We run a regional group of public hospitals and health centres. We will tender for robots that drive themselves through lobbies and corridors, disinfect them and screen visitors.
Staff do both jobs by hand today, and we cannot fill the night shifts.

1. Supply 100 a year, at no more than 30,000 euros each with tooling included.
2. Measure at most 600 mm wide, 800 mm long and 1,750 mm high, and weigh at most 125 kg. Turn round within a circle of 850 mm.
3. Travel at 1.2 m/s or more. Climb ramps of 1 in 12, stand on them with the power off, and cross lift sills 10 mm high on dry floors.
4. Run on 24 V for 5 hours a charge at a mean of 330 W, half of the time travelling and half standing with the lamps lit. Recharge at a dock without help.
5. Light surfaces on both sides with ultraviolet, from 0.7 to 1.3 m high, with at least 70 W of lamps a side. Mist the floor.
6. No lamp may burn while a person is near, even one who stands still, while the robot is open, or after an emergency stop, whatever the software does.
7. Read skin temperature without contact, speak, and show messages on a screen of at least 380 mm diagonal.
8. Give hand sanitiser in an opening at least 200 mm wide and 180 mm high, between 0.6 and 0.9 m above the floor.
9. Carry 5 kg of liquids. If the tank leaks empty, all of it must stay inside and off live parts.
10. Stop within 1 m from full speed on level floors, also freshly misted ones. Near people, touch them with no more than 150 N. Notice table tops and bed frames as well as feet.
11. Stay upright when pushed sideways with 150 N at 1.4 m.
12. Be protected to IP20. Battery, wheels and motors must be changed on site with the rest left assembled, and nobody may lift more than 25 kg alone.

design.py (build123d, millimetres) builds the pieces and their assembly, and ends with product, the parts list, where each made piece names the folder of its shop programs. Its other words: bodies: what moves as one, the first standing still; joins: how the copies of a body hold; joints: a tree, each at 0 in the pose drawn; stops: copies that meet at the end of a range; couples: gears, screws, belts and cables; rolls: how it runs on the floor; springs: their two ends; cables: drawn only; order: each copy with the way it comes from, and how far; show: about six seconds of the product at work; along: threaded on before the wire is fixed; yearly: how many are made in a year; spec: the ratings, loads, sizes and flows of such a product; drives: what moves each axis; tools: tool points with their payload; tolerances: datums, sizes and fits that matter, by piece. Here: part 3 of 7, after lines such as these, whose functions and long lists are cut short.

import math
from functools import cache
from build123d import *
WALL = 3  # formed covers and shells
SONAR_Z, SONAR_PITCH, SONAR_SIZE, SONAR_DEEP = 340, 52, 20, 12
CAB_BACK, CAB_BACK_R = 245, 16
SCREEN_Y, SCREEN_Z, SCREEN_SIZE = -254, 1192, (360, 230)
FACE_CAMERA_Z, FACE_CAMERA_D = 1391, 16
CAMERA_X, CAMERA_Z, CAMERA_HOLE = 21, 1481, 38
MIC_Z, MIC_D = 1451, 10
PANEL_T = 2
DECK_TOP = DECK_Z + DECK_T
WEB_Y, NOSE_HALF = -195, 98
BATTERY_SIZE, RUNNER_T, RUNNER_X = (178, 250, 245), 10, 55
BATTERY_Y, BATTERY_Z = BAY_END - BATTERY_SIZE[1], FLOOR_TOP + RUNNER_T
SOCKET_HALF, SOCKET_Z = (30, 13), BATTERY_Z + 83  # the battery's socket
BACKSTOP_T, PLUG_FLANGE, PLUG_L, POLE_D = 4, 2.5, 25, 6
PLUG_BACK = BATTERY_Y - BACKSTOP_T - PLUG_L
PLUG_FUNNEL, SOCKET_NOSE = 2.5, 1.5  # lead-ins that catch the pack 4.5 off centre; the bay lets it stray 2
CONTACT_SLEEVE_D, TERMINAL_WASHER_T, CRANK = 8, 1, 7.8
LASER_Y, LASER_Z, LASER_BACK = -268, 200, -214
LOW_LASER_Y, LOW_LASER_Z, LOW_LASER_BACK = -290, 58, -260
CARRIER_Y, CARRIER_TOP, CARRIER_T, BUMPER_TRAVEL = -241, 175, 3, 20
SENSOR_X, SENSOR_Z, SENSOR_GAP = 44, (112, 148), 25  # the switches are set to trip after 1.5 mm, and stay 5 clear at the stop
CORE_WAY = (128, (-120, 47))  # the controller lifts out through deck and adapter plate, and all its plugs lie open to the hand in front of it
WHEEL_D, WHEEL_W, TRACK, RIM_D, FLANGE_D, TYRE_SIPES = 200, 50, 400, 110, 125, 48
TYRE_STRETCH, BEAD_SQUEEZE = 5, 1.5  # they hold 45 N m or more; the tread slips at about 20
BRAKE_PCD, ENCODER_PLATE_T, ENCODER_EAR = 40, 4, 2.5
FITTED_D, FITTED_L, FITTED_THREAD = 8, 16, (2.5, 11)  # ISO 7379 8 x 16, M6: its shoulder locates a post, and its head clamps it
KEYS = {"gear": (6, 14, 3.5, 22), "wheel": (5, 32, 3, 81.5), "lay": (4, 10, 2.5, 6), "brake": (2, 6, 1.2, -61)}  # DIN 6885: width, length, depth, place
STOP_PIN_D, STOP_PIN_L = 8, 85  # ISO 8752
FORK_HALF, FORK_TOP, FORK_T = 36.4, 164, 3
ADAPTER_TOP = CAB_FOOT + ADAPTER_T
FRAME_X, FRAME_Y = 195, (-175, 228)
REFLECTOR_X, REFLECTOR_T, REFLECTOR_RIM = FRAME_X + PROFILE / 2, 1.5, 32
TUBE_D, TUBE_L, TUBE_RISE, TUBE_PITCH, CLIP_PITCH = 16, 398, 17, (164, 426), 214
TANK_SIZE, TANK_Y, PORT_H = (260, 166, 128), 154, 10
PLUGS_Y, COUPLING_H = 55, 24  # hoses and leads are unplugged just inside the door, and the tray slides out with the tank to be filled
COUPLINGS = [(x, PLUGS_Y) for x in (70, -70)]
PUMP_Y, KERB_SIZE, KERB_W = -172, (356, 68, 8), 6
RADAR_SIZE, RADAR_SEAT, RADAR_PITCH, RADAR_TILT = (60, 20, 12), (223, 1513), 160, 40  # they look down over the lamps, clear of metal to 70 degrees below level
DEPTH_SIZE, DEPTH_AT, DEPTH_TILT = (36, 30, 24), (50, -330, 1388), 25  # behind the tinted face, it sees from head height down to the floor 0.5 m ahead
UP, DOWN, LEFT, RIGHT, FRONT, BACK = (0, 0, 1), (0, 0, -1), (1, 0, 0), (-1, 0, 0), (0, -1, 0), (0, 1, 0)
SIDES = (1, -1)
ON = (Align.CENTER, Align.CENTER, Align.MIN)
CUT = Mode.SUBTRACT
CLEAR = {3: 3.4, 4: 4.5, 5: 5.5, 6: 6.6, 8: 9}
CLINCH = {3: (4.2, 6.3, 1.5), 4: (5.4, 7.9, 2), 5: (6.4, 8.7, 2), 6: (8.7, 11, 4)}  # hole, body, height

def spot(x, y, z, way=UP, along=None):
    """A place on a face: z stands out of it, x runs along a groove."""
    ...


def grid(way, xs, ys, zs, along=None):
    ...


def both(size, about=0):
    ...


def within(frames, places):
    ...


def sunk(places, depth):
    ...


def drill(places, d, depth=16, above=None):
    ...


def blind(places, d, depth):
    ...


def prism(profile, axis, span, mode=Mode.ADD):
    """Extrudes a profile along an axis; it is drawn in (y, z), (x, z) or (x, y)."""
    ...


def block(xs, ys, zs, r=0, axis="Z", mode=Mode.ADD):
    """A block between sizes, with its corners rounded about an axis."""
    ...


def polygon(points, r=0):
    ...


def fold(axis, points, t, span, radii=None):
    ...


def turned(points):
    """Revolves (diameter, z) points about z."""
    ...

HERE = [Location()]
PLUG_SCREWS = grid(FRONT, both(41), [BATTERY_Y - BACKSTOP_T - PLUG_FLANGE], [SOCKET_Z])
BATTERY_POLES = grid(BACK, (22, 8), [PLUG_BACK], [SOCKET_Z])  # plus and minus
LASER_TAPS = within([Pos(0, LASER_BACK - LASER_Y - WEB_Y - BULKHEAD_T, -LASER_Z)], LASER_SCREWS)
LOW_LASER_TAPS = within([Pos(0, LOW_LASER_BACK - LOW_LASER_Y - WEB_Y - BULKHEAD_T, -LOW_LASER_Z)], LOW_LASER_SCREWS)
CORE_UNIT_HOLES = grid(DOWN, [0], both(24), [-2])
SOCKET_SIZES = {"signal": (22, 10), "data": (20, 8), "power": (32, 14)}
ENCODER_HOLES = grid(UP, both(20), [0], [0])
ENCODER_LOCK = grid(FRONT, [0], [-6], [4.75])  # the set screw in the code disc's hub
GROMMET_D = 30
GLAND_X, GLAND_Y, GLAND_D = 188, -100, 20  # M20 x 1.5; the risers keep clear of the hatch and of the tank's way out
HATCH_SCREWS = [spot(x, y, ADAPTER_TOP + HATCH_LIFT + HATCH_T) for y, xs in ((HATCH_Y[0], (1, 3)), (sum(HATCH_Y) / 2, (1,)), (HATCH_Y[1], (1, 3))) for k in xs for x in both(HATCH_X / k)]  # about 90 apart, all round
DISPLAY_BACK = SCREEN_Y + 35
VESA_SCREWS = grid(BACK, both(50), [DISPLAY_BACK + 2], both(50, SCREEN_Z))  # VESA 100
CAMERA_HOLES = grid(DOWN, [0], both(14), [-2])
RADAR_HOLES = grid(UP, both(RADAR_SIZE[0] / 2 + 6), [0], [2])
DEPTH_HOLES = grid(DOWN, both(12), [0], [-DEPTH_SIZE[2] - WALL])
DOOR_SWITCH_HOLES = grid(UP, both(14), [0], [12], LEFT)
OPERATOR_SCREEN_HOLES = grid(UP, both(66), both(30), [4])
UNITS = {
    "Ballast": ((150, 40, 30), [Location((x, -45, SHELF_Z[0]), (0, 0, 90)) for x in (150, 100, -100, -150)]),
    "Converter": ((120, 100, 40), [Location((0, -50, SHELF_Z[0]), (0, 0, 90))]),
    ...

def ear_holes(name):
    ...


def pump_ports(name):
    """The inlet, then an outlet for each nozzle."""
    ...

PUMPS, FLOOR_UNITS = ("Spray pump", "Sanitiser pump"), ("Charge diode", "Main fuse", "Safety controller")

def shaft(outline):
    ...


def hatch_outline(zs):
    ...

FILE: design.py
# ---------------------------------------------------------------- Standard parts
def shank(d, length):
    return [(0, -length), (0.76 * d, -length), (d, 0.12 * d - length), (d, 0)]


def hexagon(across):
    with BuildSketch() as shape:
        RegularPolygon(across / 2, 6, major_radius=False)
    return shape.sketch


@cache
def make_cap_screw(d, length):
    head = {3: 5.5, 4: 7, 5: 8.5, 6: 10, 8: 13}[d]
    with BuildPart() as screw:
        turned([*shank(d, length), (head, 0), (head, 0.9 * d), (head - 0.16 * d, d), (0, d)])
        prism(hexagon(0.78 * d), "Z", (0.45 * d, d), CUT)
    return screw.part


@cache
def make_button_screw(d, length):
    head, high = {3: 5.7, 4: 7.6, 5: 9.5, 6: 10.5, 8: 14}[d], 0.55 * d
    with BuildPart() as screw:
        turned([*shank(d, length), (head, 0), (head, 0.15 * high), (0.9 * head, 0.4 * high), (0.45 * head, high), (0, high)])
        prism(hexagon(0.62 * d), "Z", (0.4 * high, high), CUT)
    return screw.part


@cache
def make_thumb_screw(d, length):
    with BuildPart() as screw:
        turned([*shank(d, length), (2 * d, 0), (2 * d, 6), (4 * d, 6), (4 * d, 9), (4 * d - 1, 9.5), (0, 9.5)])
    return screw.part


@cache
def make_fitted_screw():
    neck, end = [-FITTED_L - z for z in FITTED_THREAD]
    with BuildPart() as screw:
        shaft([(4.6, end), (6, end + 0.7), (6, neck), (4.4, neck), (4.4, -FITTED_L), (FITTED_D - 0.6, -FITTED_L), (FITTED_D - 0.03, 0.3 - FITTED_L), (FITTED_D - 0.03, 0), (13, 0), (13, 5), (12, 5.5)])
        prism(hexagon(4), "Z", (2.2, 5.5), CUT)
    return screw.part


@cache
def make_set_screw(d, length):
    with BuildPart() as screw:
        turned([*shank(d, length), (0, 0)])
        prism(hexagon(d / 2), "Z", (-0.4 * d, 0), CUT)
    return screw.part


@cache
def make_sunk_screw(d, length):
    with BuildPart() as screw:
        turned([*shank(d, length)[:3], (d, -0.62 * d), (2.24 * d, 0), (0, 0)])
        prism(hexagon(0.62 * d), "Z", (-0.45 * d, 0), CUT)
    return screw.part


@cache
def make_tapping_screw(d, length):
    with BuildPart() as screw:
        turned([(0, -length), (0.2 * d, -length), (d, 0.8 * d - length), (d, 0), (1.9 * d, 0), (1.9 * d, 0.48 * d), (1.24 * d, 0.83 * d), (0, 0.83 * d)])
        for w, h in ((0.9 * d, 0.2 * d), (0.2 * d, 0.9 * d)):
            block(both(w / 2), both(h / 2), (0.4 * d, d), mode=CUT)
    return screw.part


@cache
def make_rivet(d, grip):
    with BuildPart() as rivet:
        turned([(0, -grip - 0.75 * d), (d, -grip - 0.75 * d), (1.45 * d, -grip - 0.3 * d), (1.45 * d, -grip), (d, -grip), (d, 0), (2.1 * d, 0), (2.1 * d, 0.15 * d), (d, 0.4 * d), (0, 0.4 * d)])
    return rivet.part


@cache
def make_clinch_nut(d):
    hole, body, high = CLINCH[d]
    with BuildPart() as nut:
        turned([(d, -0.9), (hole, -0.9), (hole, 0), (body, 0), (body, high), (d, high)])
    return nut.part


@cache
def make_insert(d, length):
    with BuildPart() as insert:
        turned([(d, -length), (d + 1, -length), (d + 1, 0), (d, 0)])
    return insert.part


@cache
def make_nut(d, across, high, collar=0):
    with BuildPart() as nut:
        prism(hexagon(across), "Z", (0, high))
        if collar:
            turned([(0, high), (0.94 * across, high), (0.8 * across, high + collar), (0, high + collar)])
        drill(HERE, d)
    return nut.part


@cache
def make_sleeve(outside, bore, length):
    with BuildPart() as sleeve:
        Cylinder(outside / 2, length, align=ON)
        if bore:
            Cylinder(bore / 2, length, align=ON, mode=CUT)
    return sleeve.part


@cache
def make_standoff(d, across, length, stud=0):
    with BuildPart() as standoff:
        prism(hexagon(across), "Z", (0, length))
        blind([spot(0, 0, length)], d, 2.5 * d)
        if stud:
            turned([*shank(d, stud), (0, 0)])
        else:
            blind([spot(0, 0, 0, DOWN)], d, 2.5 * d)
    return standoff.part


@cache
def make_dowel(d, length):
    with BuildPart() as dowel:
        shaft([(0.8 * d, 0), (d, 0.1 * d), (d, length - 0.1 * d), (0.8 * d, length)])
    return dowel.part


@cache
def make_spring_pin():
    """Drawn as pressed in, with its slot along +x."""
    r, end = STOP_PIN_D / 2, STOP_PIN_L / 2
    with BuildPart() as pin:
        turned([(2 * r - 3, -end), (2 * r - 1.5, -end), (2 * r, 1.8 - end), (2 * r, end - 1.8), (2 * r - 1.5, end), (2 * r - 3, end)])
        block((0, r), both(0.5), both(end), mode=CUT)
    return pin.part


PIN_GRIP = 2 * (FORK_HALF + FORK_T) + 0.3


@cache
def make_clevis_pin():
    with BuildPart() as pin:
        shaft([(7, -PIN_GRIP - 4), (7.95, -PIN_GRIP - 3.5), (7.95, -PIN_GRIP - 0.75), (6, -PIN_GRIP - 0.75), (6, -PIN_GRIP), (7.95, -PIN_GRIP), (7.95, 0), (14, 0), (14, 2), (12, 3)])
    return pin.part


@cache
def make_e_clip():
    with BuildPart() as clip:
        Cylinder(6, 0.7, align=ON)
        drill(HERE, 6)
        prism(polygon([(0, 2.6), (7, 2.6), (7, -2.6), (0, -2.6)]), "Z", (0, 1), CUT)
    return clip.part


@cache
def make_key(name):
    width, length, _, _ = KEYS[name]
    with BuildPart() as key:
        with BuildSketch():
            SlotOverall(length, width)
        extrude(amount=width)
    return key.part


@cache
def make_inner_ring(bearing):
    return make_sleeve(bearing[3], bearing[0], bearing[2])


@cache
def make_outer_ring(bearing):
    _, outside, width, inner = bearing
    with BuildPart() as ring:
        turned([(inner + 0.2, 0.3), (outside - 5, 0.3), (outside - 5, 0), (outside, 0), (outside, width), (outside - 5, width), (outside - 5, width - 0.3), (inner + 0.2, width - 0.3)])
    return ring.part


@cache
def make_buffer(high):
    with BuildPart() as buffer:
        turned([*shank(6, 12), (25, 0), (25, high - 2), (21, high), (0, high)])
    return buffer.part


@cache
def make_grommet(t, d=GROMMET_D):
    with BuildPart() as grommet:
        turned([(d - 6, 2.2), (d + 4, 2.2), (d + 7, 1), (d + 7, 0), (d, 0), (d, -t), (d + 3, -t), (d + 3, -t - 0.5), (d - 2, -t - 2.2), (d - 6, -t - 2.2)])
    return grommet.part


# ---------------------------------------------------------------- Bought units
@cache
def make_tyre():
    """Drawn free: it is stretched over the rim, and its beads are squeezed between flange and disc."""
    r, w, bore, bead = WHEEL_D / 2, WHEEL_W, (RIM_D - TYRE_STRETCH) / 2, 3 - BEAD_SQUEEZE
    with BuildSketch() as section:
        add(polygon([(bore, bead), (FLANGE_D / 2 + 0.5, bead), (FLANGE_D / 2 + 5, 0), (r, 0), (r, w), (FLANGE_D / 2 + 5, w), (FLANGE_D / 2 + 0.5, w - bead), (bore, w - bead)]))
        fillet(section.vertices().group_by(Axis.X)[-1], 18)
        with Locations(*[(r, w / 2 + dz) for dz in (-10, -3.5, 3.5, 10)]):
            Rectangle(4, 1.6, mode=CUT)
    with BuildPart() as tyre:
        revolve(Plane.XZ * section.sketch, Axis.Z)
        with PolarLocations(r - 5, TYRE_SIPES), Locations(*[Location((0, 0, w / 2 + s * (w / 2 - 5)), (0, -45 * s, 0)) for s in SIDES]):
            Box(4, 2, 16, mode=CUT)  # sipes across the shoulders
    return tyre.part


@cache
def make_encoder_body():
    with BuildPart() as body:
        Cylinder(15.5, 13, align=ON)
        block(both(24), both(4), (0, ENCODER_EAR), 3)
        block(both(7), (0, 20), (3, 11))  # plug
        with Locations((0, 0, 1.5)):
            Cylinder(13.5, 10, align=ON, mode=CUT)
        drill(HERE, 10, 2)
        drill(ENCODER_HOLES, 3.2)
        drill(ENCODER_LOCK, 3.5, 0, above=10)  # way to the set screw
    return body.part


@cache
def make_encoder_disc():
    with BuildPart() as disc:
        turned([(6.02, 2.5), (12, 2.5), (12, 7), (25, 7), (25, 8), (12, 8), (12, 9.5), (6.02, 9.5)])
        blind(ENCODER_LOCK, 3, 4)
    return disc.part


@cache
def make_battery():
    w, l, h = BATTERY_SIZE
    with BuildPart() as battery:
        block(both(w / 2), (0, l), (0, h), 6, "Y")
        block(both(50), (l - 20, l), (h - 26, h - 10), 5, "Y", CUT)  # grip
        block(both(SOCKET_HALF[0]), (-14, 0), both(SOCKET_HALF[1], SOCKET_Z - BATTERY_Z), 3, "Y")  # power and control socket
        chamfer(battery.faces().sort_by(Axis.Y)[0].edges(), SOCKET_NOSE)
        drill(within([Pos(0, -BATTERY_Y, -BATTERY_Z)], BATTERY_POLES), POLE_D, 0, above=PLUG_L + 2)
    return battery.part


@cache
def make_battery_plug():
    (w, h), y = SOCKET_HALF, BATTERY_Y - BACKSTOP_T
    with BuildPart() as mate:
        block(both(47), (y - PLUG_FLANGE, y), both(h + 5, SOCKET_Z), 3, "Y")
        block(both(w + 5), (PLUG_BACK, y), both(h + 4, SOCKET_Z), 3, "Y")
        block(both(w + 0.5), (BATTERY_Y - 14.5, y), both(h + 0.5, SOCKET_Z), 3, "Y", CUT)
        chamfer(mate.faces().sort_by(Axis.Y)[-1].inner_wires()[0].edges(), PLUG_FUNNEL)
        drill(PLUG_SCREWS, CLEAR[3], 4, above=0)
        drill(BATTERY_POLES, POLE_D, PLUG_L)
    return mate.part


@cache
def make_ring_terminal():
    with BuildPart() as lug:
        Cylinder(4, 0.8, align=ON)
        fold("X", [(-8, 8), (-8, 0), (-2.5, 0)], 0.8, both(2))
        with Locations(spot(0, -7.2, CRANK, FRONT)):
            Cylinder(3, 10, align=ON)
        drill(HERE, 4.3)
    return lug.part


@cache
def make_laser():
    """Hangs head down, about the point where its scan plane meets its axis."""
    back = LASER_BACK - LASER_Y
    with BuildPart() as laser:
        block(both(51), (-52, back), (22, 117), 10)
        turned([(0, -20), (72, -20), (92, 22), (0, 22)])
        blind(LASER_TAPS, 5, 10)
    return laser.part


@cache
def make_low_laser():
    back = LOW_LASER_BACK - LOW_LASER_Y
    with BuildPart() as laser:
        block(both(30), (-30, back), (17, 75), 5)
        turned([(0, -12), (42, -12), (52, 17), (0, 17)])
        blind(LOW_LASER_TAPS, 5, 14)
    return laser.part


@cache
def make_bumper_sensor():
    with BuildPart() as sensor:
        shaft([(7, -24), (7, -18), (12, -18), (12, 20), (10.5, 20), (10.5, WEB_Y - CARRIER_Y - SENSOR_GAP)])
    return sensor.part


@cache
def make_sonar():
    with BuildPart() as sonar:
        block(both(SONAR_SIZE / 2 - 0.03), both(SONAR_SIZE / 2 - 0.03), (-22, 0), 4)
        blind(HERE, 14, 1)
    return sonar.part


@cache
def make_socket(kind):
    w, h = SOCKET_SIZES[kind]
    with BuildPart() as socket:
        block(both(w / 2), both(h / 2), (-12, 0))
        block(both(w / 2 + 2), both(h / 2 + 1), (0, 8), 1)
        block(both(2), (0, h / 2 + 2.5), (3, 6))  # catch, which also keys the plug
        for side in SIDES:  # sprung ears behind the panel
            prism(polygon([(side * w / 2, -2), (side * (w / 2 + 0.5), -2), (side * w / 2, -7)]), "Y", both(3))
            block((side * (w / 2 - 1), side * (w / 2 - 2)), both(h), (-10, -0.5), mode=CUT)
        block(both(w / 2 - 1), both(h / 2 - 1), (2, 8), mode=CUT)
    return socket.part


@cache
def make_module(w, l, h):
    """A finned module that is screwed from below."""
    with BuildPart() as module:
        block(both(w / 2), both(l / 2), (0, h), 2)
        for k in range(int(w // 8)):
            block(both(2, (k - int(w // 8) / 2 + 0.5) * 8), both(l), (h - 6, h), mode=CUT)
        blind(sunk(CORE_UNIT_HOLES, 2), 3, 8)
    return module.part


@cache
def make_unit(name):
    l, w, h = UNITS[name][0]
    with BuildPart() as unit:
        block(both(l / 2 + 13), both(min(w / 2, 20)), (0, 2), 3)
        if name in PUMPS:  # a motor, and a head with push-in fittings
            block((l / 2 - 30, l / 2), both(w / 2), (0, h), 5, "X")
            with Locations(spot(-l / 2, 0, h / 2 - 2, LEFT)):
                Cylinder(h / 2 - 3, l - 30, align=ON)
            with Locations(*pump_ports(name)):
                Cylinder(5, PORT_H, align=ON)
        else:
            block(both(l / 2), both(w / 2), (0, h), 2)
            for end in SIDES:  # terminal steps
                block((end * (l / 2 - 12), end * l), both(w / 2 - 3), (0.6 * h, h), mode=CUT)
        if name in ("Computer", "Converter"):
            for k in range(-4, 5):
                block(both(l), both(2.5, 10 * k), (h - 10, h), mode=CUT)
        drill(ear_holes(name), CLEAR[4], 3)
    return unit.part


@cache
def make_tank():
    w, l, h = TANK_SIZE
    with BuildPart() as tank:
        Box(w, l, h, align=ON)
        fillet(tank.edges(), 16)
        with Locations(*grid(UP, both(70), [-35], [h])):
            Cylinder(22, 16, align=ON)  # filler caps
        with Locations(*[(x, y, h) for x, y in COUPLINGS]):
            Cylinder(9, COUPLING_H - 6, align=ON)  # the dip tubes' quick couplings, which shut when parted
            Cylinder(5, COUPLING_H, align=ON)
        with Locations((0, PLUGS_Y, h)):
            Cylinder(6, PORT_H, align=ON)  # the float switches' plug
    return tank.part


@cache
def make_hatch_gasket():
    """Drawn free; the hatch squeezes it by a third."""
    zs = (ADAPTER_TOP, ADAPTER_TOP + 3)
    with BuildPart() as gasket:
        hatch_outline(zs)
        block(both(CORE_WAY[0]), CORE_WAY[1], zs, 5, mode=CUT)
        drill(HATCH_SCREWS, 8.5)
    return gasket.part


@cache
def make_deck_gasket():
    """Rings the deck's opening and the risers' holes. Drawn free; the adapter plate squeezes it by a quarter."""
    zs = (DECK_TOP, DECK_TOP + 8)
    with BuildPart() as gasket:
        block(both(216), (-133, 68), zs, 23)
        block(both(204), (-121, 56), zs, 11, mode=CUT)
    return gasket.part


@cache
def make_pump_kerb():
    """Rings both pumps, and holds what weeps from their fittings at a leak sensor."""
    w, l, h = KERB_SIZE
    with BuildPart() as kerb:
        block(both(w / 2), both(l / 2), (0, h), 2 * KERB_W)
        block(both(w / 2 - KERB_W), both(l / 2 - KERB_W), (0, h), KERB_W, mode=CUT)
    return kerb.part


@cache
def make_gland():
    with BuildPart() as gland:
        shaft([(GLAND_D - 1.4, -8), (GLAND_D, -7.3), (GLAND_D, 0), (25, 0), (25, 1), (24, 1), (24, 20), (16, 27)])
        for zs in ((1, 6.5), (7.5, 17)):  # body and dome nut
            prism(hexagon(25), "Z", zs)
        drill(HERE, 13, 30)
    return gland.part


@cache
def make_leak_sensor():
    with BuildPart() as sensor:
        shaft([(26, 0), (26, 8), (10, 12), (8, 18)])
    return sensor.part


@cache
def make_nozzle():
    with BuildPart() as nozzle:
        shaft([(8.5, -18), (8.5, -10), (10, -10), (10, 0), (15, 0), (15, 6), (7, 13)])
        drill(HERE, 1.5, 20)
    return nozzle.part


@cache
def make_panel_sensor():
    with BuildPart() as sensor:
        shaft([(18, -20), (18, 0), (22, 0), (22, 1), (11, 2.5)])
    return sensor.part


@cache
def make_radar():
    l, w, h = RADAR_SIZE
    with BuildPart() as radar:
        block(both(l / 2), both(w / 2), (0, h), 2)
        block(both(l / 2 + 11), both(6), (0, 2), 3)
        drill(RADAR_HOLES, 3.8, 3)
    return radar.part


@cache
def make_depth_camera():
    w, h, l = DEPTH_SIZE
    with BuildPart() as camera:
        block(both(w / 2), both(h / 2), (-l, 0), 3)
        blind(HERE, 12, 1)
        blind(sunk(DEPTH_HOLES, WALL), 3, 8)
    return camera.part


@cache
def make_microphone():
    with BuildPart() as microphone:
        shaft([(MIC_D - 0.06, -12), (MIC_D - 0.06, 0), (6, 1)])
    return microphone.part


@cache
def make_face_camera():
    with BuildPart() as camera:
        shaft([(FACE_CAMERA_D - 0.06, -8), (FACE_CAMERA_D - 0.06, 0)])
        block(both(14), both(14), (-20, -8), 2)
        blind(HERE, 9, 1)
    return camera.part


@cache
def make_camera():
    with BuildPart() as camera:
        block(both(20), both(20), (0, 45), 3)
        Cylinder(CAMERA_HOLE / 2 - 1, 62, align=ON)
        blind([spot(0, 0, 62)], 26, 2)
        blind(sunk(CAMERA_HOLES, 2), 3, 8)
    return camera.part


@cache
def make_display_case():
    with BuildPart() as case:
        block(both(193), (SCREEN_Y, SCREEN_Y + 14), both(131, SCREEN_Z), 4, "Y")
        block(both(165), (SCREEN_Y + 14, DISPLAY_BACK), both(105, SCREEN_Z), 12, "Y")
        block(both(183.5), (SCREEN_Y, SCREEN_Y + 3), both(118, SCREEN_Z), axis="Y", mode=CUT)
        blind(sunk(VESA_SCREWS, 2), 4, 10)
    return case.part


@cache
def make_display_glass():
    with BuildPart() as glass:
        block(both(182.3), (SCREEN_Y + 0.3, SCREEN_Y + 3), both(116.8, SCREEN_Z), axis="Y")
    return glass.part


@cache
def make_operator_screen():
    with BuildPart() as screen:
        block(both(72), both(40), (0, 4), 4)
        block(both(60), both(35), (-28, 0))
        block(both(48), both(27), (3, 4), mode=CUT)
        drill(OPERATOR_SCREEN_HOLES, CLEAR[3], 5)
    return screen.part


@cache
def make_antenna():
    with BuildPart() as antenna:
        shaft([(12, -14), (12, 0), (56, 0), (56, 9), (46, 15)])
    return antenna.part


@cache
def make_fan_filter():
    with BuildPart() as guard:
        block(both(48), both(48), (0, 8), 6)
        for k in range(-4, 5):
            block(both(35), both(3, 8 * k), (0, 8), mode=CUT)
        drill(grid(UP, both(41.25), both(41.25), [0]), CLEAR[4])
    return guard.part


@cache
def make_fan_guard():
    eyes = grid(UP, both(FAN_P / 2), both(FAN_P / 2), [0])
    with BuildPart() as guard:
        for r in range(44, 0, -8):
            Cylinder(r + 0.8, 1.6, align=ON)
            Cylinder(r - 0.8, 1.6, align=ON, mode=CUT)
        for angle in (45, -45):
            Box(FAN_P * math.sqrt(2), 1.6, 1.6, rotation=(0, 0, angle), align=ON)
        with Locations(*eyes):
            Cylinder(4, 1.6, align=ON)
        drill(eyes, CLEAR[4])
    return guard.part


@cache
def make_door_switch():
    with BuildPart() as switch:
        block(both(22), (-13, 7), (0, 12), 2)
        drill(DOOR_SWITCH_HOLES, CLEAR[5])
    return switch.part


@cache
def make_door_magnet():
    with BuildPart() as magnet:
        block(both(22), (9, CAB_BACK - PANEL_T - FRAME_Y[1]), (2, 14), 1)
    return magnet.part


TUBE_AXIS = TUBE_RISE - REFLECTOR_T


@cache
def make_tube():
    """T5 tube with G5 caps, lying along y."""
    with BuildPart() as tube:
        with Locations(spot(0, 0, TUBE_AXIS, BACK)):
            Cylinder(TUBE_D / 2, TUBE_L)
        with Locations(*grid(BACK, [0], [0], both(2.4, TUBE_AXIS))):
            Cylinder(1.15, TUBE_L + 14)
    return tube.part


@cache
def make_lampholder():
    with BuildPart() as holder:
        block(both(10), both(6), (0, 25), 3, "Y")
        block(both(10), both(6), (0, 6))
        block(both(1.2), (-6, 1), (TUBE_AXIS - 3.6, 25), mode=CUT)
        blind([spot(0, 0, 0, DOWN)], 3, 8)
    return holder.part


@cache
def make_tube_clip():
    with BuildSketch() as section:
        with Locations((0, TUBE_AXIS)):
            Circle(TUBE_D / 2 + 0.5)
        Rectangle(9, TUBE_AXIS, align=(Align.CENTER, Align.MIN))
        with Locations((0, TUBE_AXIS)):
            Circle(TUBE_D / 2, mode=CUT)
        with Locations((0, 0.5)):
            Rectangle(8, TUBE_AXIS, align=(Align.CENTER, Align.MIN), mode=CUT)
        with Locations((0, TUBE_AXIS + 3.5)):
            Rectangle(20, 10, align=(Align.CENTER, Align.MIN), mode=CUT)
    with BuildPart() as clip:
        prism(section.sketch, "Y", both(5))
        drill(HERE, 3.2, 1)
    return clip.part


# ---------------------------------------------------------------- Catalogue parts
MOTOR_OD = 70  # stator's outer diameter
MOTOR_STACK = 10  # length of the lamination stack
MOTOR_LEN = 20  # stator's length over both end windings
MOTOR_GAP_D = 51  # stator's inner diameter
MOTOR_GAP = 0.6  # air gap between rotor and stator
MOTOR_BORE = 40  # rotor's bore
MOTOR_RIM = 2  # bare rim on the stack's end faces, outside the windings
MOTOR_SLOTS = 18  # stator slots
MOTOR_POLES = 20  # rotor poles
MOTOR_HALL = 3  # Hall sensors, hung from a board over the upper windings down to the rotor's magnets; 0 if none
MOTOR_BOARD = 2.5  # height that the sensor board adds at +z
MOTOR_WIRE = 1.8  # phase lead's outer diameter


def make_motor_stack():
    with BuildPart() as stack:
        with Locations((0, 0, MOTOR_STACK / 2)):
            Cylinder(MOTOR_OD / 2, MOTOR_STACK)
            Cylinder(MOTOR_GAP_D / 2, MOTOR_STACK, mode=Mode.SUBTRACT)
        with Locations((0, 0, MOTOR_STACK / 2)):
            with PolarLocations(MOTOR_GAP_D / 2, MOTOR_SLOTS):
                Box(2.4, 1.2, MOTOR_STACK, mode=Mode.SUBTRACT)  # slot mouths between the teeth
    return stack.part


def make_motor_windings():
    tall = (MOTOR_LEN - MOTOR_STACK) / 2
    outer, inner = MOTOR_OD / 2 - MOTOR_RIM, MOTOR_GAP_D / 2 + 1.3
    with BuildPart() as windings:
        for z in (-tall / 2, MOTOR_STACK + tall / 2):
            with Locations((0, 0, z)):
                Cylinder(outer, tall)
                Cylinder(inner, tall, mode=Mode.SUBTRACT)
        ends = windings.edges().filter_by(GeomType.CIRCLE).group_by(Axis.Z)
        chamfer(ends[0] + ends[-1], tall * 0.3)
        for z in (-tall, MOTOR_STACK + tall):
            with Locations((0, 0, z)):
                with PolarLocations((outer + inner) / 2, MOTOR_SLOTS):
                    Box(outer - inner + 2, 0.5 + MOTOR_OD / 150, tall * 1.5, mode=Mode.SUBTRACT)  # between the coils
    return windings.part


def make_motor_rotor():
    outer = MOTOR_GAP_D / 2 - MOTOR_GAP
    with BuildPart() as rotor:
        with Locations((0, 0, MOTOR_STACK / 2)):
            Cylinder(outer, MOTOR_STACK + 4)  # the magnets stand 2 mm out at each end
            Cylinder(MOTOR_BORE / 2, MOTOR_STACK + 4, mode=Mode.SUBTRACT)
            with PolarLocations(outer, MOTOR_POLES):
                Box((outer - MOTOR_BORE / 2) * 1.1, 0.5, MOTOR_STACK + 4, mode=Mode.SUBTRACT)  # between the magnets
    return rotor.part


def make_motor_leads():
    top = (MOTOR_LEN + MOTOR_STACK) / 2
    mid = (MOTOR_OD / 2 - MOTOR_RIM + MOTOR_GAP_D / 2 + 1.3) / 2
    with BuildPart() as leads:
        for k in (-1, 0, 1):  # three phases; the first 4 mm of about 300
            with Locations(Location((0, 0, 0), (0, 0, 180 + (k + 0.5) * 360 / MOTOR_SLOTS)) * Location((mid, 0, top + 2))):
                Cylinder(MOTOR_WIRE / 2, 4)
        if MOTOR_HALL:
            with BuildPart(mode=Mode.ADD):
                with Locations((0, 0, top + 0.6)):
                    Cylinder(mid + 2, 1.2)
                    Cylinder(MOTOR_GAP_D / 2 + 0.4, 1.2, mode=Mode.SUBTRACT)
                    Box(MOTOR_OD, MOTOR_OD, 9, align=(Align.MAX, Align.CENTER, Align.CENTER), mode=Mode.SUBTRACT)
                for k in (-1, 0, 1):  # the sensors reach down beside the magnets' ends, 120 electrical degrees apart
                    with Locations(Location((0, 0, 0), (0, 0, k * 240 / MOTOR_POLES)) * Location((MOTOR_GAP_D / 2 + 0.65, 0, MOTOR_STACK + 0.2))):
                        Box(1, 2.8, top + 0.8 - MOTOR_STACK, align=(Align.CENTER, Align.CENTER, Align.MIN))
                for k in (-2, -1, 0, 1, 2):
                    with Locations((mid, k * 1.4, top + MOTOR_BOARD / 2)):
                        Box(1.2, 1.2, MOTOR_BOARD)  # pads of the five thin sensor leads
    return leads.part


BRAKE_OD = 46  # coil body's diameter
BRAKE_L = 28  # length from the mounting face
BRAKE_HOLE = 3.2  # hole for a mounting screw
BRAKE_SLEEVE = 5  # diameter of the spacer sleeves round the screws

BRAKE_FLANGE = 3  # thickness of the steel flange on z = 0; 0 if the disc rubs on the machine's own face
BRAKE_DISC = 4  # friction disc's thickness
BRAKE_PLATE = 2.5  # armature plate's thickness
BRAKE_GAP = 0.1  # air gap when braked
BRAKE_BORE = 6  # hub's bore, H7
BRAKE_KEY = 2  # keyway's width
BRAKE_KH = 1  # keyway's depth in the hub
BRAKE_HUB = 10.5  # hub's outer diameter
BRAKE_HL = 8  # hub's length
BRAKE_WIRE = 1.3  # lead's outer diameter


def brake_helper(d, low, high):
    """Upright round bars where the three screws pass."""
    with BuildPart() as bars:
        with Locations(*[(BRAKE_PCD / 2 * math.cos(math.radians(a)), BRAKE_PCD / 2 * math.sin(math.radians(a)), (low + high) / 2) for a in (90, 210, 330)]):
            Cylinder(d / 2, high - low)
    return bars.part


def make_brake_body():
    low = BRAKE_FLANGE + BRAKE_DISC + BRAKE_PLATE + BRAKE_GAP
    with BuildPart() as body:
        with Locations((0, 0, (low + BRAKE_L) / 2)):
            Cylinder(BRAKE_OD / 2, BRAKE_L - low)
        chamfer(body.edges().group_by(Axis.Z)[-1], 0.01 * BRAKE_OD)
        with Locations((0, 0, BRAKE_L)):
            Cylinder(BRAKE_PCD * 0.36, 1.6, mode=Mode.SUBTRACT)  # shallow recess on the back
        add(brake_helper(BRAKE_SLEEVE, 0, low + 1))
        if BRAKE_FLANGE:
            with Locations((0, 0, BRAKE_FLANGE / 2)):
                Cylinder(BRAKE_OD / 2, BRAKE_FLANGE)
        with Locations((0, 0, BRAKE_L / 2)):
            Cylinder(BRAKE_HUB / 2 + 0.5, BRAKE_L, mode=Mode.SUBTRACT)
        add(brake_helper(BRAKE_HOLE, 0, BRAKE_L), mode=Mode.SUBTRACT)
        with Locations((0, -BRAKE_OD / 2, low + 0.3 * (BRAKE_L - low))):
            Box(2 * BRAKE_WIRE + 1, 6, BRAKE_WIRE + 1, mode=Mode.SUBTRACT)  # where the leads come out
    return body.part


def make_brake_plate():
    low = BRAKE_FLANGE + BRAKE_DISC
    with BuildPart() as plate:
        with Locations((0, 0, low + BRAKE_PLATE / 2)):
            Cylinder(BRAKE_OD / 2 - 0.5, BRAKE_PLATE)
            Cylinder(BRAKE_HUB / 2 + 0.5, BRAKE_PLATE, mode=Mode.SUBTRACT)
        add(brake_helper(BRAKE_SLEEVE + 0.4, low, low + BRAKE_PLATE), mode=Mode.SUBTRACT)  # it slides on the sleeves
    return plate.part


def make_brake_rotor():
    with BuildPart() as rotor:
        with Locations((0, 0, BRAKE_FLANGE + BRAKE_DISC / 2)):
            Cylinder((BRAKE_PCD - BRAKE_SLEEVE) / 2 - 1, BRAKE_DISC)
        with Locations((0, 0, BRAKE_FLANGE + BRAKE_HL / 2)):
            Cylinder(BRAKE_HUB / 2, BRAKE_HL)
            Cylinder(BRAKE_BORE / 2, BRAKE_HL, mode=Mode.SUBTRACT)
            Box(BRAKE_KEY, BRAKE_BORE / 2 + BRAKE_KH, BRAKE_HL, align=(Align.CENTER, Align.MIN, Align.CENTER), mode=Mode.SUBTRACT)
    return rotor.part


def make_brake_leads():
    low = BRAKE_FLANGE + BRAKE_DISC + BRAKE_PLATE + BRAKE_GAP
    with BuildPart() as leads:  # the first 15 mm of about 300
        with Locations(*[Location((x, -BRAKE_OD / 2 - 6, low + 0.3 * (BRAKE_L - low)), (90, 0, 0)) for x in (-0.55 * BRAKE_WIRE, 0.55 * BRAKE_WIRE)]):
            Cylinder(BRAKE_WIRE / 2, 17.5)
    return leads.part


SEAL_D = 20  # shaft diameter
SEAL_OD = 35  # outer diameter, of the housing's bore
SEAL_W = 7  # width
SEAL_DUST = 0  # dust lips: 0 for type A, 1 for type AS


def make_seal_seal():
    r, h, w = SEAL_D / 2, (SEAL_OD - SEAL_D) / 2, SEAL_W  # h is the room between shaft and housing
    ring = [(0.93, 0), (1, 0.1), (1, 0.9), (0.93, 1), (0.76, 1), (0.72, 0.95), (0.72, 0.28)]
    # the lip touches the shaft at 0.72 of the width: steep (45 deg) on the oil side, shallow (25 deg) on the air side
    lip = [(0.3, 0.28), (0.25, 0.42), (0.3, 0.56), (0.3, 0.76), (0.36, 0.8), (0.36, 0.88), (0.3, 0.95), (0.23, 0.95), (0, 0.72), (0.205, 0.28), (0.22, 0)]
    with BuildPart() as seal:
        with BuildSketch(Plane.XZ):
            with BuildLine():
                Polyline(*[(r + a * h, b * w) for a, b in ring], *[(r + a * w, b * w) for a, b in lip], close=True)
            make_face()
            with Locations((r + 0.34 * w, 0.66 * w)):
                Circle(0.07 * w)  # the garter spring, in its groove, a little to the air side of the edge
            if SEAL_DUST:
                with BuildLine():
                    Polyline(*[(r + a * w, b * w) for a, b in [(0.25, 0.02), (0.25, 0.2), (0, 0.1), (0, 0.04)]], close=True)
                make_face()
        revolve(axis=Axis.Z)
    return seal.part


SLIDE_BUSH_BORE = 16.05  # shaft diameter
SLIDE_BUSH_OD = 22  # outside diameter
SLIDE_BUSH_L = 16  # length in all, flange included
SLIDE_BUSH_FLANGE = 28  # flange diameter
SLIDE_BUSH_T = 3  # flange thickness
SLIDE_BUSH_CH = 0.4  # chamfers


def make_slide_bush_bush():
    with BuildPart() as bush:
        with Locations((0, 0, SLIDE_BUSH_T - SLIDE_BUSH_L)):
            Cylinder(SLIDE_BUSH_OD / 2, SLIDE_BUSH_L, align=(Align.CENTER, Align.CENTER, Align.MIN))
        Cylinder(SLIDE_BUSH_FLANGE / 2, SLIDE_BUSH_T, align=(Align.CENTER, Align.CENTER, Align.MIN))
        Cylinder(SLIDE_BUSH_BORE / 2, 3 * SLIDE_BUSH_L, mode=Mode.SUBTRACT)
        rims = bush.edges().filter_by(GeomType.CIRCLE).group_by(Axis.Z)
        chamfer(rims[0] + rims[-1], SLIDE_BUSH_CH)
    return bush.part


PIVOT_BUSH_BORE = 8  # shaft diameter
PIVOT_BUSH_OD = 10  # housing bore
PIVOT_BUSH_L = 10  # length in all, flange included
PIVOT_BUSH_FLANGE = 15  # flange diameter
PIVOT_BUSH_T = 1  # flange thickness
PIVOT_BUSH_CH = 0.8  # length of the lead-in outside


def make_pivot_bush_bush():
    with BuildPart() as bush:
        with Locations((0, 0, PIVOT_BUSH_T - PIVOT_BUSH_L)):
            Cylinder(PIVOT_BUSH_OD / 2, PIVOT_BUSH_L, align=(Align.CENTER, Align.CENTER, Align.MIN))
        chamfer(bush.edges().filter_by(GeomType.CIRCLE).sort_by(Axis.Z)[0], PIVOT_BUSH_CH, PIVOT_BUSH_CH * math.tan(math.radians(30)), reference=bush.faces().filter_by(GeomType.CYLINDER)[0])
        Cylinder(PIVOT_BUSH_FLANGE / 2, PIVOT_BUSH_T, align=(Align.CENTER, Align.CENTER, Align.MIN))
        Cylinder(PIVOT_BUSH_BORE / 2, 3 * PIVOT_BUSH_L, mode=Mode.SUBTRACT)
        rims = bush.edges().filter_by(GeomType.CIRCLE)
        chamfer(rims.group_by(Axis.Z)[-1].sort_by(SortBy.RADIUS)[0], 0.3 * PIVOT_BUSH_T)
        fillet(rims.group_by(Axis.Z)[-1].sort_by(SortBy.RADIUS)[-1], 0.2 * PIVOT_BUSH_T)
    return bush.part


GUIDE_D = 10  # shoulder diameter, h8
GUIDE_L = 50  # shoulder length, +0.25 / 0
GUIDE_M = 8  # thread, major diameter
GUIDE_PITCH = 1.25  # thread pitch
GUIDE_B = 13  # thread length below the shoulder, neck included
GUIDE_NECK = 6.25  # neck diameter between thread and shoulder
GUIDE_NECKW = 2.8  # neck length, without thread
GUIDE_RELIEF = 2  # grinding relief under the head, where the shoulder doesn't guide
GUIDE_HEAD = 16  # head diameter
GUIDE_K = 7  # head height
GUIDE_HEX = 5  # hexagon socket, across flats
GUIDE_SOCKET = 4.2  # socket depth


def make_guide_screw():
    down = (Align.CENTER, Align.CENTER, Align.MAX)
    with BuildPart() as screw:
        with Locations((0, 0, GUIDE_L + GUIDE_K)):
            Cylinder(GUIDE_HEAD / 2, GUIDE_K, align=down)
        chamfer(screw.edges().group_by(Axis.Z)[-1], 0.04 * GUIDE_HEAD)
        with BuildSketch(Plane.XY.offset(GUIDE_L + GUIDE_K)):
            RegularPolygon(GUIDE_HEX / 2, 6, major_radius=False)
        extrude(amount=-GUIDE_SOCKET, mode=Mode.SUBTRACT)
        with Locations((0, 0, GUIDE_L)):
            Cylinder(0.47 * GUIDE_D, GUIDE_RELIEF, align=down)
        with Locations((0, 0, GUIDE_L - GUIDE_RELIEF)):
            Cylinder(GUIDE_D / 2, GUIDE_L - GUIDE_RELIEF, align=down)  # the ground shoulder
        chamfer(screw.edges().group_by(Axis.Z)[0], 0.03 * GUIDE_D)
        Cylinder(GUIDE_NECK / 2, GUIDE_NECKW, align=down)
        with Locations((0, 0, -GUIDE_NECKW)):
            Cylinder(GUIDE_M / 2, GUIDE_B - GUIDE_NECKW, align=down)  # the thread, at its major diameter
        chamfer(screw.edges().group_by(Axis.Z)[0], 0.6 * GUIDE_PITCH)
    return screw.part


CASTOR_D = 75  # wheel diameter
CASTOR_W = 25  # tread width
CASTOR_H = 100  # total height, floor to plate top
CASTOR_PL = 77  # plate length
CASTOR_PW = 67  # plate width
CASTOR_PT = 2.5  # plate thickness
CASTOR_HX = 61.5  # bolt holes apart, along the plate's length
CASTOR_HY = 51.5  # bolt holes apart, along its width
CASTOR_HOLE = 8.2  # bolt hole
CASTOR_OFF = 30  # axle behind the swivel axis
CASTOR_HUB = 32  # hub length, between the fork's legs
CASTOR_AXLE = 8  # axle bolt
CASTOR_T = 2.5  # fork sheet thickness
CASTOR_RACE = 50  # diameter of the swivel bearing
CASTOR_RH = 9  # height of the swivel bearing


def make_castor_plate():
    with BuildPart() as plate:
        with Locations((0, 0, -CASTOR_PT / 2)):
            Box(CASTOR_PL, CASTOR_PW, CASTOR_PT)
        fillet(plate.edges().filter_by(Axis.Z), 2.5 * CASTOR_PT)
        with GridLocations(CASTOR_HX, CASTOR_HY, 2, 2):
            Hole(CASTOR_HOLE / 2)
        with Locations((0, 0, -CASTOR_PT)):  # upper ball race
            Cone(0.36 * CASTOR_RACE, 0.46 * CASTOR_RACE, 0.45 * CASTOR_RH, rotation=(180, 0, 0), align=(Align.CENTER, Align.CENTER, Align.MIN))
        floor = CASTOR_PT + CASTOR_RH + CASTOR_T
        with Locations((0, 0, -floor - 0.2)):  # king pin, riveted under the fork
            Cylinder(CASTOR_AXLE / 2 + 1, floor - CASTOR_PT, align=ON)
        with Locations((0, 0, -floor - 0.2)):
            Cone(0.8 * CASTOR_AXLE + 1, 0.6 * CASTOR_AXLE, 0.3 * CASTOR_AXLE, rotation=(180, 0, 0), align=(Align.CENTER, Align.CENTER, Align.MIN))
        Cylinder(0.8 * CASTOR_AXLE, CASTOR_PT, mode=Mode.SUBTRACT)  # the pin's head lies sunk in the plate
    return plate.part


def make_castor_fork():
    top, axle = -CASTOR_PT - CASTOR_RH, CASTOR_D / 2 - CASTOR_H
    with BuildPart() as fork:
        with BuildSketch(Plane.YZ):  # bent sheet: a crown and two legs
            with Locations((0, top - CASTOR_H)):
                RectangleRounded(CASTOR_HUB + 2 * CASTOR_T, 2 * CASTOR_H, 2.5 * CASTOR_T)
                RectangleRounded(CASTOR_HUB, 2 * CASTOR_H - 2 * CASTOR_T, 1.5 * CASTOR_T, mode=Mode.SUBTRACT)
        extrude(amount=2 * CASTOR_D, both=True)
        with BuildSketch(Plane.XZ):  # outline from the side
            with Locations((-CASTOR_OFF, axle)):
                Circle(1.3 * CASTOR_AXLE)
            with Locations((0, top - CASTOR_RH / 2)):
                Rectangle(CASTOR_RACE, CASTOR_RH)
            make_hull()
        extrude(amount=CASTOR_D, both=True, mode=Mode.INTERSECT)
        with Locations((0, 0, top)):  # lower ball race
            Cone(CASTOR_RACE / 2, 0.46 * CASTOR_RACE, 0.5 * CASTOR_RH, align=(Align.CENTER, Align.CENTER, Align.MIN))
        with Locations((0, 0, top)):
            Cylinder(CASTOR_AXLE / 2 + 1.1, 3 * CASTOR_RH, mode=Mode.SUBTRACT)
        with Locations(Location((-CASTOR_OFF, 0, axle), (90, 0, 0))):
            Cylinder(CASTOR_AXLE / 2, CASTOR_HUB + 2 * CASTOR_T + 1.6 * CASTOR_AXLE)
        for side in (-1, 1):  # bolt head and nut
            with BuildSketch(Plane((-CASTOR_OFF, side * (CASTOR_HUB / 2 + CASTOR_T), axle), (1, 0, 0), (0, side, 0))):
                RegularPolygon(0.8 * CASTOR_AXLE, 6, major_radius=False)
            extrude(amount=0.65 * CASTOR_AXLE)
    return fork.part


def make_castor_wheel():
    with BuildPart() as wheel:
        with Locations(Location((-CASTOR_OFF, 0, CASTOR_D / 2 - CASTOR_H), (90, 0, 0))):
            Cylinder(CASTOR_D / 2, CASTOR_W)
        fillet(wheel.edges().filter_by(GeomType.CIRCLE), 0.16 * CASTOR_W)
        for side in (-1, 1):
            with Locations(Location((-CASTOR_OFF, side * CASTOR_W / 2, CASTOR_D / 2 - CASTOR_H), (90, 0, 0))):
                Cylinder(0.38 * CASTOR_D, 0.06 * CASTOR_W, mode=Mode.SUBTRACT)  # the rim lies in from the tread
                Cylinder(0.33 * CASTOR_D, 0.6 * CASTOR_W, mode=Mode.SUBTRACT)
        with Locations(Location((-CASTOR_OFF, 0, CASTOR_D / 2 - CASTOR_H), (90, 0, 0))):
            Cylinder(0.9 * CASTOR_AXLE + 2, CASTOR_HUB - 0.4)
            Cylinder(CASTOR_AXLE / 2 + 0.1, 2 * CASTOR_HUB, mode=Mode.SUBTRACT)
    return wheel.part


SLOT_NUT_THREAD = 5  # thread diameter
SLOT_NUT_L = 17  # length along the groove
SLOT_NUT_W = 10.6  # width under the lips
SLOT_NUT_B = 5  # thickness under the lips
SLOT_NUT_EDGE = 3.2  # height of the upright sides, above the bevels
SLOT_NUT_NECK = 5.9  # width of the rib that stands in the opening
SLOT_NUT_RIB = 0.9  # height of that rib
SLOT_NUT_END = 6  # from the thread's axis to the near end
SLOT_NUT_BALL = 3  # diameter of the sprung ball
SLOT_NUT_OUT = 1.2  # the ball stands out, pressed in by the groove's floor


def make_slot_nut_nut():
    low = SLOT_NUT_W / 2 - (SLOT_NUT_B - SLOT_NUT_EDGE)  # half the width of the underside, between 45 degree bevels
    with BuildPart() as nut:
        with BuildSketch(Plane.YZ.offset(-SLOT_NUT_END)):
            with BuildLine():
                Polyline((-SLOT_NUT_W / 2, 0), (-SLOT_NUT_W / 2, -SLOT_NUT_EDGE), (-low, -SLOT_NUT_B), (low, -SLOT_NUT_B), (SLOT_NUT_W / 2, -SLOT_NUT_EDGE), (SLOT_NUT_W / 2, 0),
                         (SLOT_NUT_NECK / 2, 0), (SLOT_NUT_NECK / 2, SLOT_NUT_RIB), (-SLOT_NUT_NECK / 2, SLOT_NUT_RIB), (-SLOT_NUT_NECK / 2, 0), close=True)
            make_face()
        extrude(amount=SLOT_NUT_L)
        with Locations((SLOT_NUT_L - SLOT_NUT_END - SLOT_NUT_BALL / 2 - 0.6, 0, SLOT_NUT_BALL / 2 - SLOT_NUT_B - SLOT_NUT_OUT)):
            Sphere(SLOT_NUT_BALL / 2)  # the sprung ball, which presses on the groove's floor
        Cylinder(SLOT_NUT_THREAD / 2, 4 * SLOT_NUT_B, mode=Mode.SUBTRACT)
    return nut.part


LOCK_D = 19  # barrel's thread
LOCK_FLAT = 16  # barrel across its two flats
LOCK_L = 14  # barrel length under the head
LOCK_HEAD = 23  # head diameter
LOCK_HEADH = 2.5  # head height
LOCK_PLUG = 13  # plug diameter
LOCK_AF = 22  # nut across flats
LOCK_NUT = 3  # nut thickness
LOCK_DOOR = 2  # door thickness that the nut is drawn for
LOCK_CAM = 35  # cam length from the plug's axis
LOCK_CAMW = 16  # cam width
LOCK_CAMT = 2  # cam thickness
LOCK_SCREW = 8  # cam screw's head, across flats
LOCK_KEYW = 7.5  # key blade width
LOCK_KEYL = 16  # key blade length in the plug


def make_lock_barrel():
    with BuildPart() as barrel:
        Cylinder(LOCK_D / 2, LOCK_L, align=(Align.CENTER, Align.CENTER, Align.MAX))
        Box(LOCK_D, LOCK_FLAT, 2 * LOCK_L, mode=Mode.INTERSECT)
        Cylinder(LOCK_HEAD / 2, LOCK_HEADH, align=(Align.CENTER, Align.CENTER, Align.MIN))
        chamfer(barrel.edges().group_by(Axis.Z)[-1], 0.4 * LOCK_HEADH)
        Cylinder(LOCK_PLUG / 2 + 0.05, 3 * LOCK_L, mode=Mode.SUBTRACT)
    return barrel.part


def make_lock_plug():
    with BuildPart() as plug:
        with Locations((0, 0, LOCK_HEADH)):
            Cylinder(LOCK_PLUG / 2, LOCK_HEADH + LOCK_L + 0.2, align=(Align.CENTER, Align.CENTER, Align.MAX))
            Box(2.3, LOCK_KEYW + 0.3, 2 * LOCK_KEYL + 1, mode=Mode.SUBTRACT)  # keyway
    return plug.part


def make_lock_cam():
    root = -LOCK_L - 0.2
    with BuildPart() as cam:
        block((-LOCK_CAMW / 2, LOCK_CAM), both(LOCK_CAMW / 2), (root - LOCK_CAMT, root), 4)
        prism(hexagon(LOCK_SCREW), "Z", (root - 5.5, root))  # the cam's screw
    return cam.part


def make_lock_nut():
    with BuildPart() as nut:
        with BuildSketch(Plane.XY.offset(-LOCK_DOOR - LOCK_NUT)):
            RegularPolygon(LOCK_AF / 2, 6, major_radius=False)
            Circle(LOCK_D / 2 + 0.05, mode=Mode.SUBTRACT)
        extrude(amount=LOCK_NUT)
    return nut.part


HINGE_L = 80  # length along the pin
HINGE_W = 50  # width, open flat
HINGE_T = 2  # leaf thickness
HINGE_PIN = 5  # pin diameter
HINGE_K = 9  # knuckle diameter
HINGE_HAND = 1  # 1 for a left-hand door (hinges at the left, seen from the side it opens to), -1 for a right-hand one
HINGE_LIFT = 19  # height that the door lifts to come off
HINGE_HX = [16]  # screw holes from the pin's axis
HINGE_HY = [10, 30]  # screw holes from the joint, up and down; none on a hinge to weld
HINGE_HOLE = 5.3  # screw hole


def hinge_helper(up):
    """A leaf rolled round the pin; up is -1 for the frame's, below the joint, and 1 for the door's."""
    side, long = up * HINGE_HAND, HINGE_L / 2 - 0.5
    with BuildPart() as leaf:
        with Locations((side * HINGE_W / 4, up * (0.5 + long / 2), HINGE_T / 2)):
            Box(HINGE_W / 2, long, HINGE_T)
        fillet(leaf.edges().filter_by(Axis.Z).sort_by(lambda e: side * e.center().X)[-2:], 2 * HINGE_T)
        with Locations(Location((0, up * (0.5 + long / 2), HINGE_K / 2), (90, 0, 0))):
            Cylinder(HINGE_K / 2, long)
        if HINGE_HY:
            with Locations(*[(side * x, up * y, HINGE_T) for x in HINGE_HX for y in HINGE_HY]):
                Hole(HINGE_HOLE / 2)
    return leaf.part


def make_hinge_frame_leaf():
    with BuildPart() as leaf:
        add(hinge_helper(-1))
        with Locations(Location((0, (HINGE_LIFT - HINGE_L / 2) / 2, HINGE_K / 2), (90, 0, 0))):
            Cylinder(HINGE_PIN / 2, HINGE_L / 2 + HINGE_LIFT)  # the pin, fixed in this leaf
        chamfer(leaf.edges().filter_by(GeomType.CIRCLE).sort_by(Axis.Y)[-1], HINGE_PIN * 0.2)
    return leaf.part


def make_hinge_door_leaf():
    with BuildPart() as leaf:
        add(hinge_helper(1))
        with Locations(Location((0, HINGE_L / 4, HINGE_K / 2), (90, 0, 0))):
            Cylinder(HINGE_PIN / 2 + 0.05, HINGE_L, mode=Mode.SUBTRACT)
    return leaf.part


def make_hinge_ring():
    with BuildPart() as ring:
        with Locations(Location((0, 0, HINGE_K / 2), (90, 0, 0))):
            Cylinder(HINGE_K / 2, 0.96)
            Cylinder(HINGE_PIN / 2 + 0.05, 1, mode=Mode.SUBTRACT)
    return ring.part


STOP_D = 22  # threaded body in the hole
STOP_COLLAR = 29.5  # collar diameter
STOP_COLLAR_H = 11  # collar height
STOP_HEAD = 40  # mushroom head diameter
STOP_HEAD_H = 19  # head height
STOP_RISE = 39  # head's top above the panel, without a key
STOP_TRAVEL = 5  # travel to the latch
STOP_KEY_D = 0  # lock barrel in the head, 0 for twist release
STOP_PANEL = 2  # panel thickness that it is drawn for
STOP_MAX_PANEL = 5  # thickest panel
STOP_NUT = 29  # fixing ring diameter
STOP_NUT_H = 6  # fixing ring height
STOP_DEEP = 47  # depth behind the panel's front, without solder tabs
STOP_BLOCK_W = 10  # width of one contact block
STOP_BLOCK_L = 38  # length of the contact blocks
STOP_BLOCKS = 2  # contact blocks side by side
STOP_SCREW = 5.5  # head of a terminal screw, turned from behind (0: solder tabs)
STOP_TERM_W = 0  # solder tab's width (0: screw terminals)
STOP_TERM_T = 0  # solder tab's thickness
STOP_TERM_L = 0  # solder tab's length


def make_stop_body():
    with BuildPart() as body:
        Cylinder(STOP_COLLAR / 2, STOP_COLLAR_H, align=(Align.CENTER, Align.CENTER, Align.MIN))
        fillet(body.edges().group_by(Axis.Z)[-1], 1.2)
        Cylinder(STOP_D / 2, STOP_MAX_PANEL + STOP_NUT_H + 2, rotation=(180, 0, 0), align=(Align.CENTER, Align.CENTER, Align.MIN))
        with Locations((0, 0, STOP_COLLAR_H)):
            Cylinder(0.41 * STOP_D + 0.15, 2 * STOP_TRAVEL + 2, mode=Mode.SUBTRACT)  # the head's stem slides here
    return body.part


def make_stop_head():
    with BuildPart() as head:
        with Locations((0, 0, STOP_RISE - STOP_HEAD_H / 2)):
            Cylinder(STOP_HEAD / 2, STOP_HEAD_H)
        fillet(head.edges().group_by(Axis.Z)[-1], 0.5 * STOP_HEAD_H)
        fillet(head.edges().group_by(Axis.Z)[0], 1.5)
        with Locations((0, 0, STOP_COLLAR_H - 0.8)):
            Cylinder(0.41 * STOP_D, STOP_RISE - STOP_COLLAR_H - 2, align=(Align.CENTER, Align.CENTER, Align.MIN))
        if STOP_KEY_D:
            with Locations((0, 0, STOP_RISE - 1)):
                Cylinder(STOP_KEY_D / 2, 5, align=(Align.CENTER, Align.CENTER, Align.MIN))
            with Locations((0, 0, STOP_RISE + 4)):
                Box(2, 0.55 * STOP_KEY_D, 6, mode=Mode.SUBTRACT)  # keyway
        else:
            with BuildSketch(Plane.XY.offset(STOP_RISE)):  # arrows that show the way to turn
                for a in (0, 120, 240):
                    SlotArc(CenterArc((0, 0), 0.19 * STOP_HEAD, a, 60), 0.035 * STOP_HEAD)
                    with Locations(Location((0.19 * STOP_HEAD * math.cos(math.radians(a)), 0.19 * STOP_HEAD * math.sin(math.radians(a)), 0), (0, 0, a + 30))):
                        RegularPolygon(0.07 * STOP_HEAD, 3)
            extrude(amount=-0.7, mode=Mode.SUBTRACT)
    return head.part


def make_stop_nut():
    with BuildPart() as nut:
        with Locations((0, 0, -STOP_PANEL - STOP_NUT_H / 2)):
            Cylinder(STOP_NUT / 2, STOP_NUT_H)
            with PolarLocations(STOP_NUT / 2, 12):
                Cylinder(0.05 * STOP_NUT, STOP_NUT_H, mode=Mode.SUBTRACT)
            Cylinder(STOP_D / 2, STOP_NUT_H, mode=Mode.SUBTRACT)
    return nut.part


def make_stop_contacts():
    top = -STOP_MAX_PANEL - STOP_NUT_H - 2
    with BuildPart() as contacts:
        with Locations((0, 0, top - 3)):
            Box(STOP_COLLAR, STOP_COLLAR, 6)  # coupling on the body's end
        fillet(contacts.edges().filter_by(Axis.Z), 2)
        with Locations((0, 0, (top - 6 - STOP_DEEP) / 2)):
            with GridLocations(STOP_BLOCK_W, 0, STOP_BLOCKS, 1):
                Box(STOP_BLOCK_W - 0.3, STOP_BLOCK_L, STOP_DEEP + top - 6)
        if STOP_SCREW:
            with GridLocations(STOP_BLOCK_W, STOP_BLOCK_L, STOP_BLOCKS, 2):
                with Locations((0, 0, 8 - STOP_DEEP)):
                    Box(4.5, 12, 4.5, mode=Mode.SUBTRACT)  # the wire goes in at the block's end
            with GridLocations(STOP_BLOCK_W, STOP_BLOCK_L - 10, STOP_BLOCKS, 2):
                with Locations((0, 0, -STOP_DEEP)):
                    Cylinder(STOP_SCREW / 2 + 0.5, 6, mode=Mode.SUBTRACT)
                with Locations((0, 0, 2.2 - STOP_DEEP)):
                    Cylinder(STOP_SCREW / 2, 2.4)  # terminal screw, sunk
                with Locations((0, 0, 1 - STOP_DEEP)):
                    Box(STOP_SCREW, 1, 1.6, mode=Mode.SUBTRACT)
        else:
            with Locations((0, 0, -STOP_DEEP - STOP_TERM_L / 2)):
                with GridLocations(STOP_BLOCK_W, STOP_BLOCK_L - 1.6 * STOP_TERM_W, STOP_BLOCKS, 2):
                    Box(STOP_TERM_W, STOP_TERM_T, STOP_TERM_L)
    return contacts.part


KEYSWITCH_BEZEL = 30  # bezel diameter
KEYSWITCH_RIM = 9  # bezel height above the panel
KEYSWITCH_FACE = 19  # diameter of the turning part in the bezel
KEYSWITCH_TALL = 42  # highest point above the panel
KEYSWITCH_DRAWN = 45  # pointer as drawn, left of upright
KEYSWITCH_PANEL = 2  # panel thickness that the nut is drawn for
KEYSWITCH_BLOCKS = 1  # contact blocks, side by side
KEYSWITCH_DEPTH = 45  # depth behind the panel's front, without wires


def make_keyswitch_head():
    with BuildPart() as head:
        with Locations((0, 0, KEYSWITCH_RIM / 2)):
            Cylinder(KEYSWITCH_BEZEL / 2, KEYSWITCH_RIM)
        chamfer(head.edges().group_by(Axis.Z)[-1], 1.5)
        with Locations((0, 0, -8)):
            Cylinder(11, 16)  # M22 barrel through the panel
        with Locations((0, 11.5, -0.4 * KEYSWITCH_PANEL)):
            Box(3, 2.4, 0.8 * KEYSWITCH_PANEL)  # lug that sits in the hole's notch
        with Locations((0, 0, KEYSWITCH_RIM / 2 + 1)):
            Cylinder(KEYSWITCH_FACE / 2 + 0.15, KEYSWITCH_RIM - 2, mode=Mode.SUBTRACT)  # pocket for the turning part
        with Locations((0, 0, -9)):
            Cylinder(8, 14, mode=Mode.SUBTRACT)
        with Locations((0, 9.5, -14.5)):
            Box(3, 6, 3, mode=Mode.SUBTRACT)  # keys the contact carrier
    return head.part


def make_keyswitch_nut():
    with BuildPart() as nut:
        with Locations((0, 0, -KEYSWITCH_PANEL - 2.5)):
            Cylinder(14.3, 5)
            Cylinder(11, 5, mode=Mode.SUBTRACT)
            with PolarLocations(14.6, 12):
                Cylinder(1.2, 5, mode=Mode.SUBTRACT)  # grips for the ring spanner
    return nut.part


def make_keyswitch_lock():
    with BuildPart() as lock:
        with Locations((0, 0, KEYSWITCH_RIM / 2 + 1.75)):
            Cylinder(KEYSWITCH_FACE / 2, KEYSWITCH_RIM - 0.5)
        chamfer(lock.edges().group_by(Axis.Z)[-1], 0.6)
        with Locations((0, 0, (KEYSWITCH_RIM + KEYSWITCH_TALL) / 2 - 6)):
            Box(2, 8, KEYSWITCH_TALL - KEYSWITCH_RIM - 12)  # the key's blade
        with BuildSketch(Plane.YZ):
            with Locations((0, KEYSWITCH_TALL - 10)):
                RectangleRounded(24, 20, 7)
            with Locations((0, KEYSWITCH_TALL - 5)):
                Circle(2.5, mode=Mode.SUBTRACT)  # for a key ring
        extrude(amount=1, both=True)
    return lock.part.rotate(Axis.Z, KEYSWITCH_DRAWN)
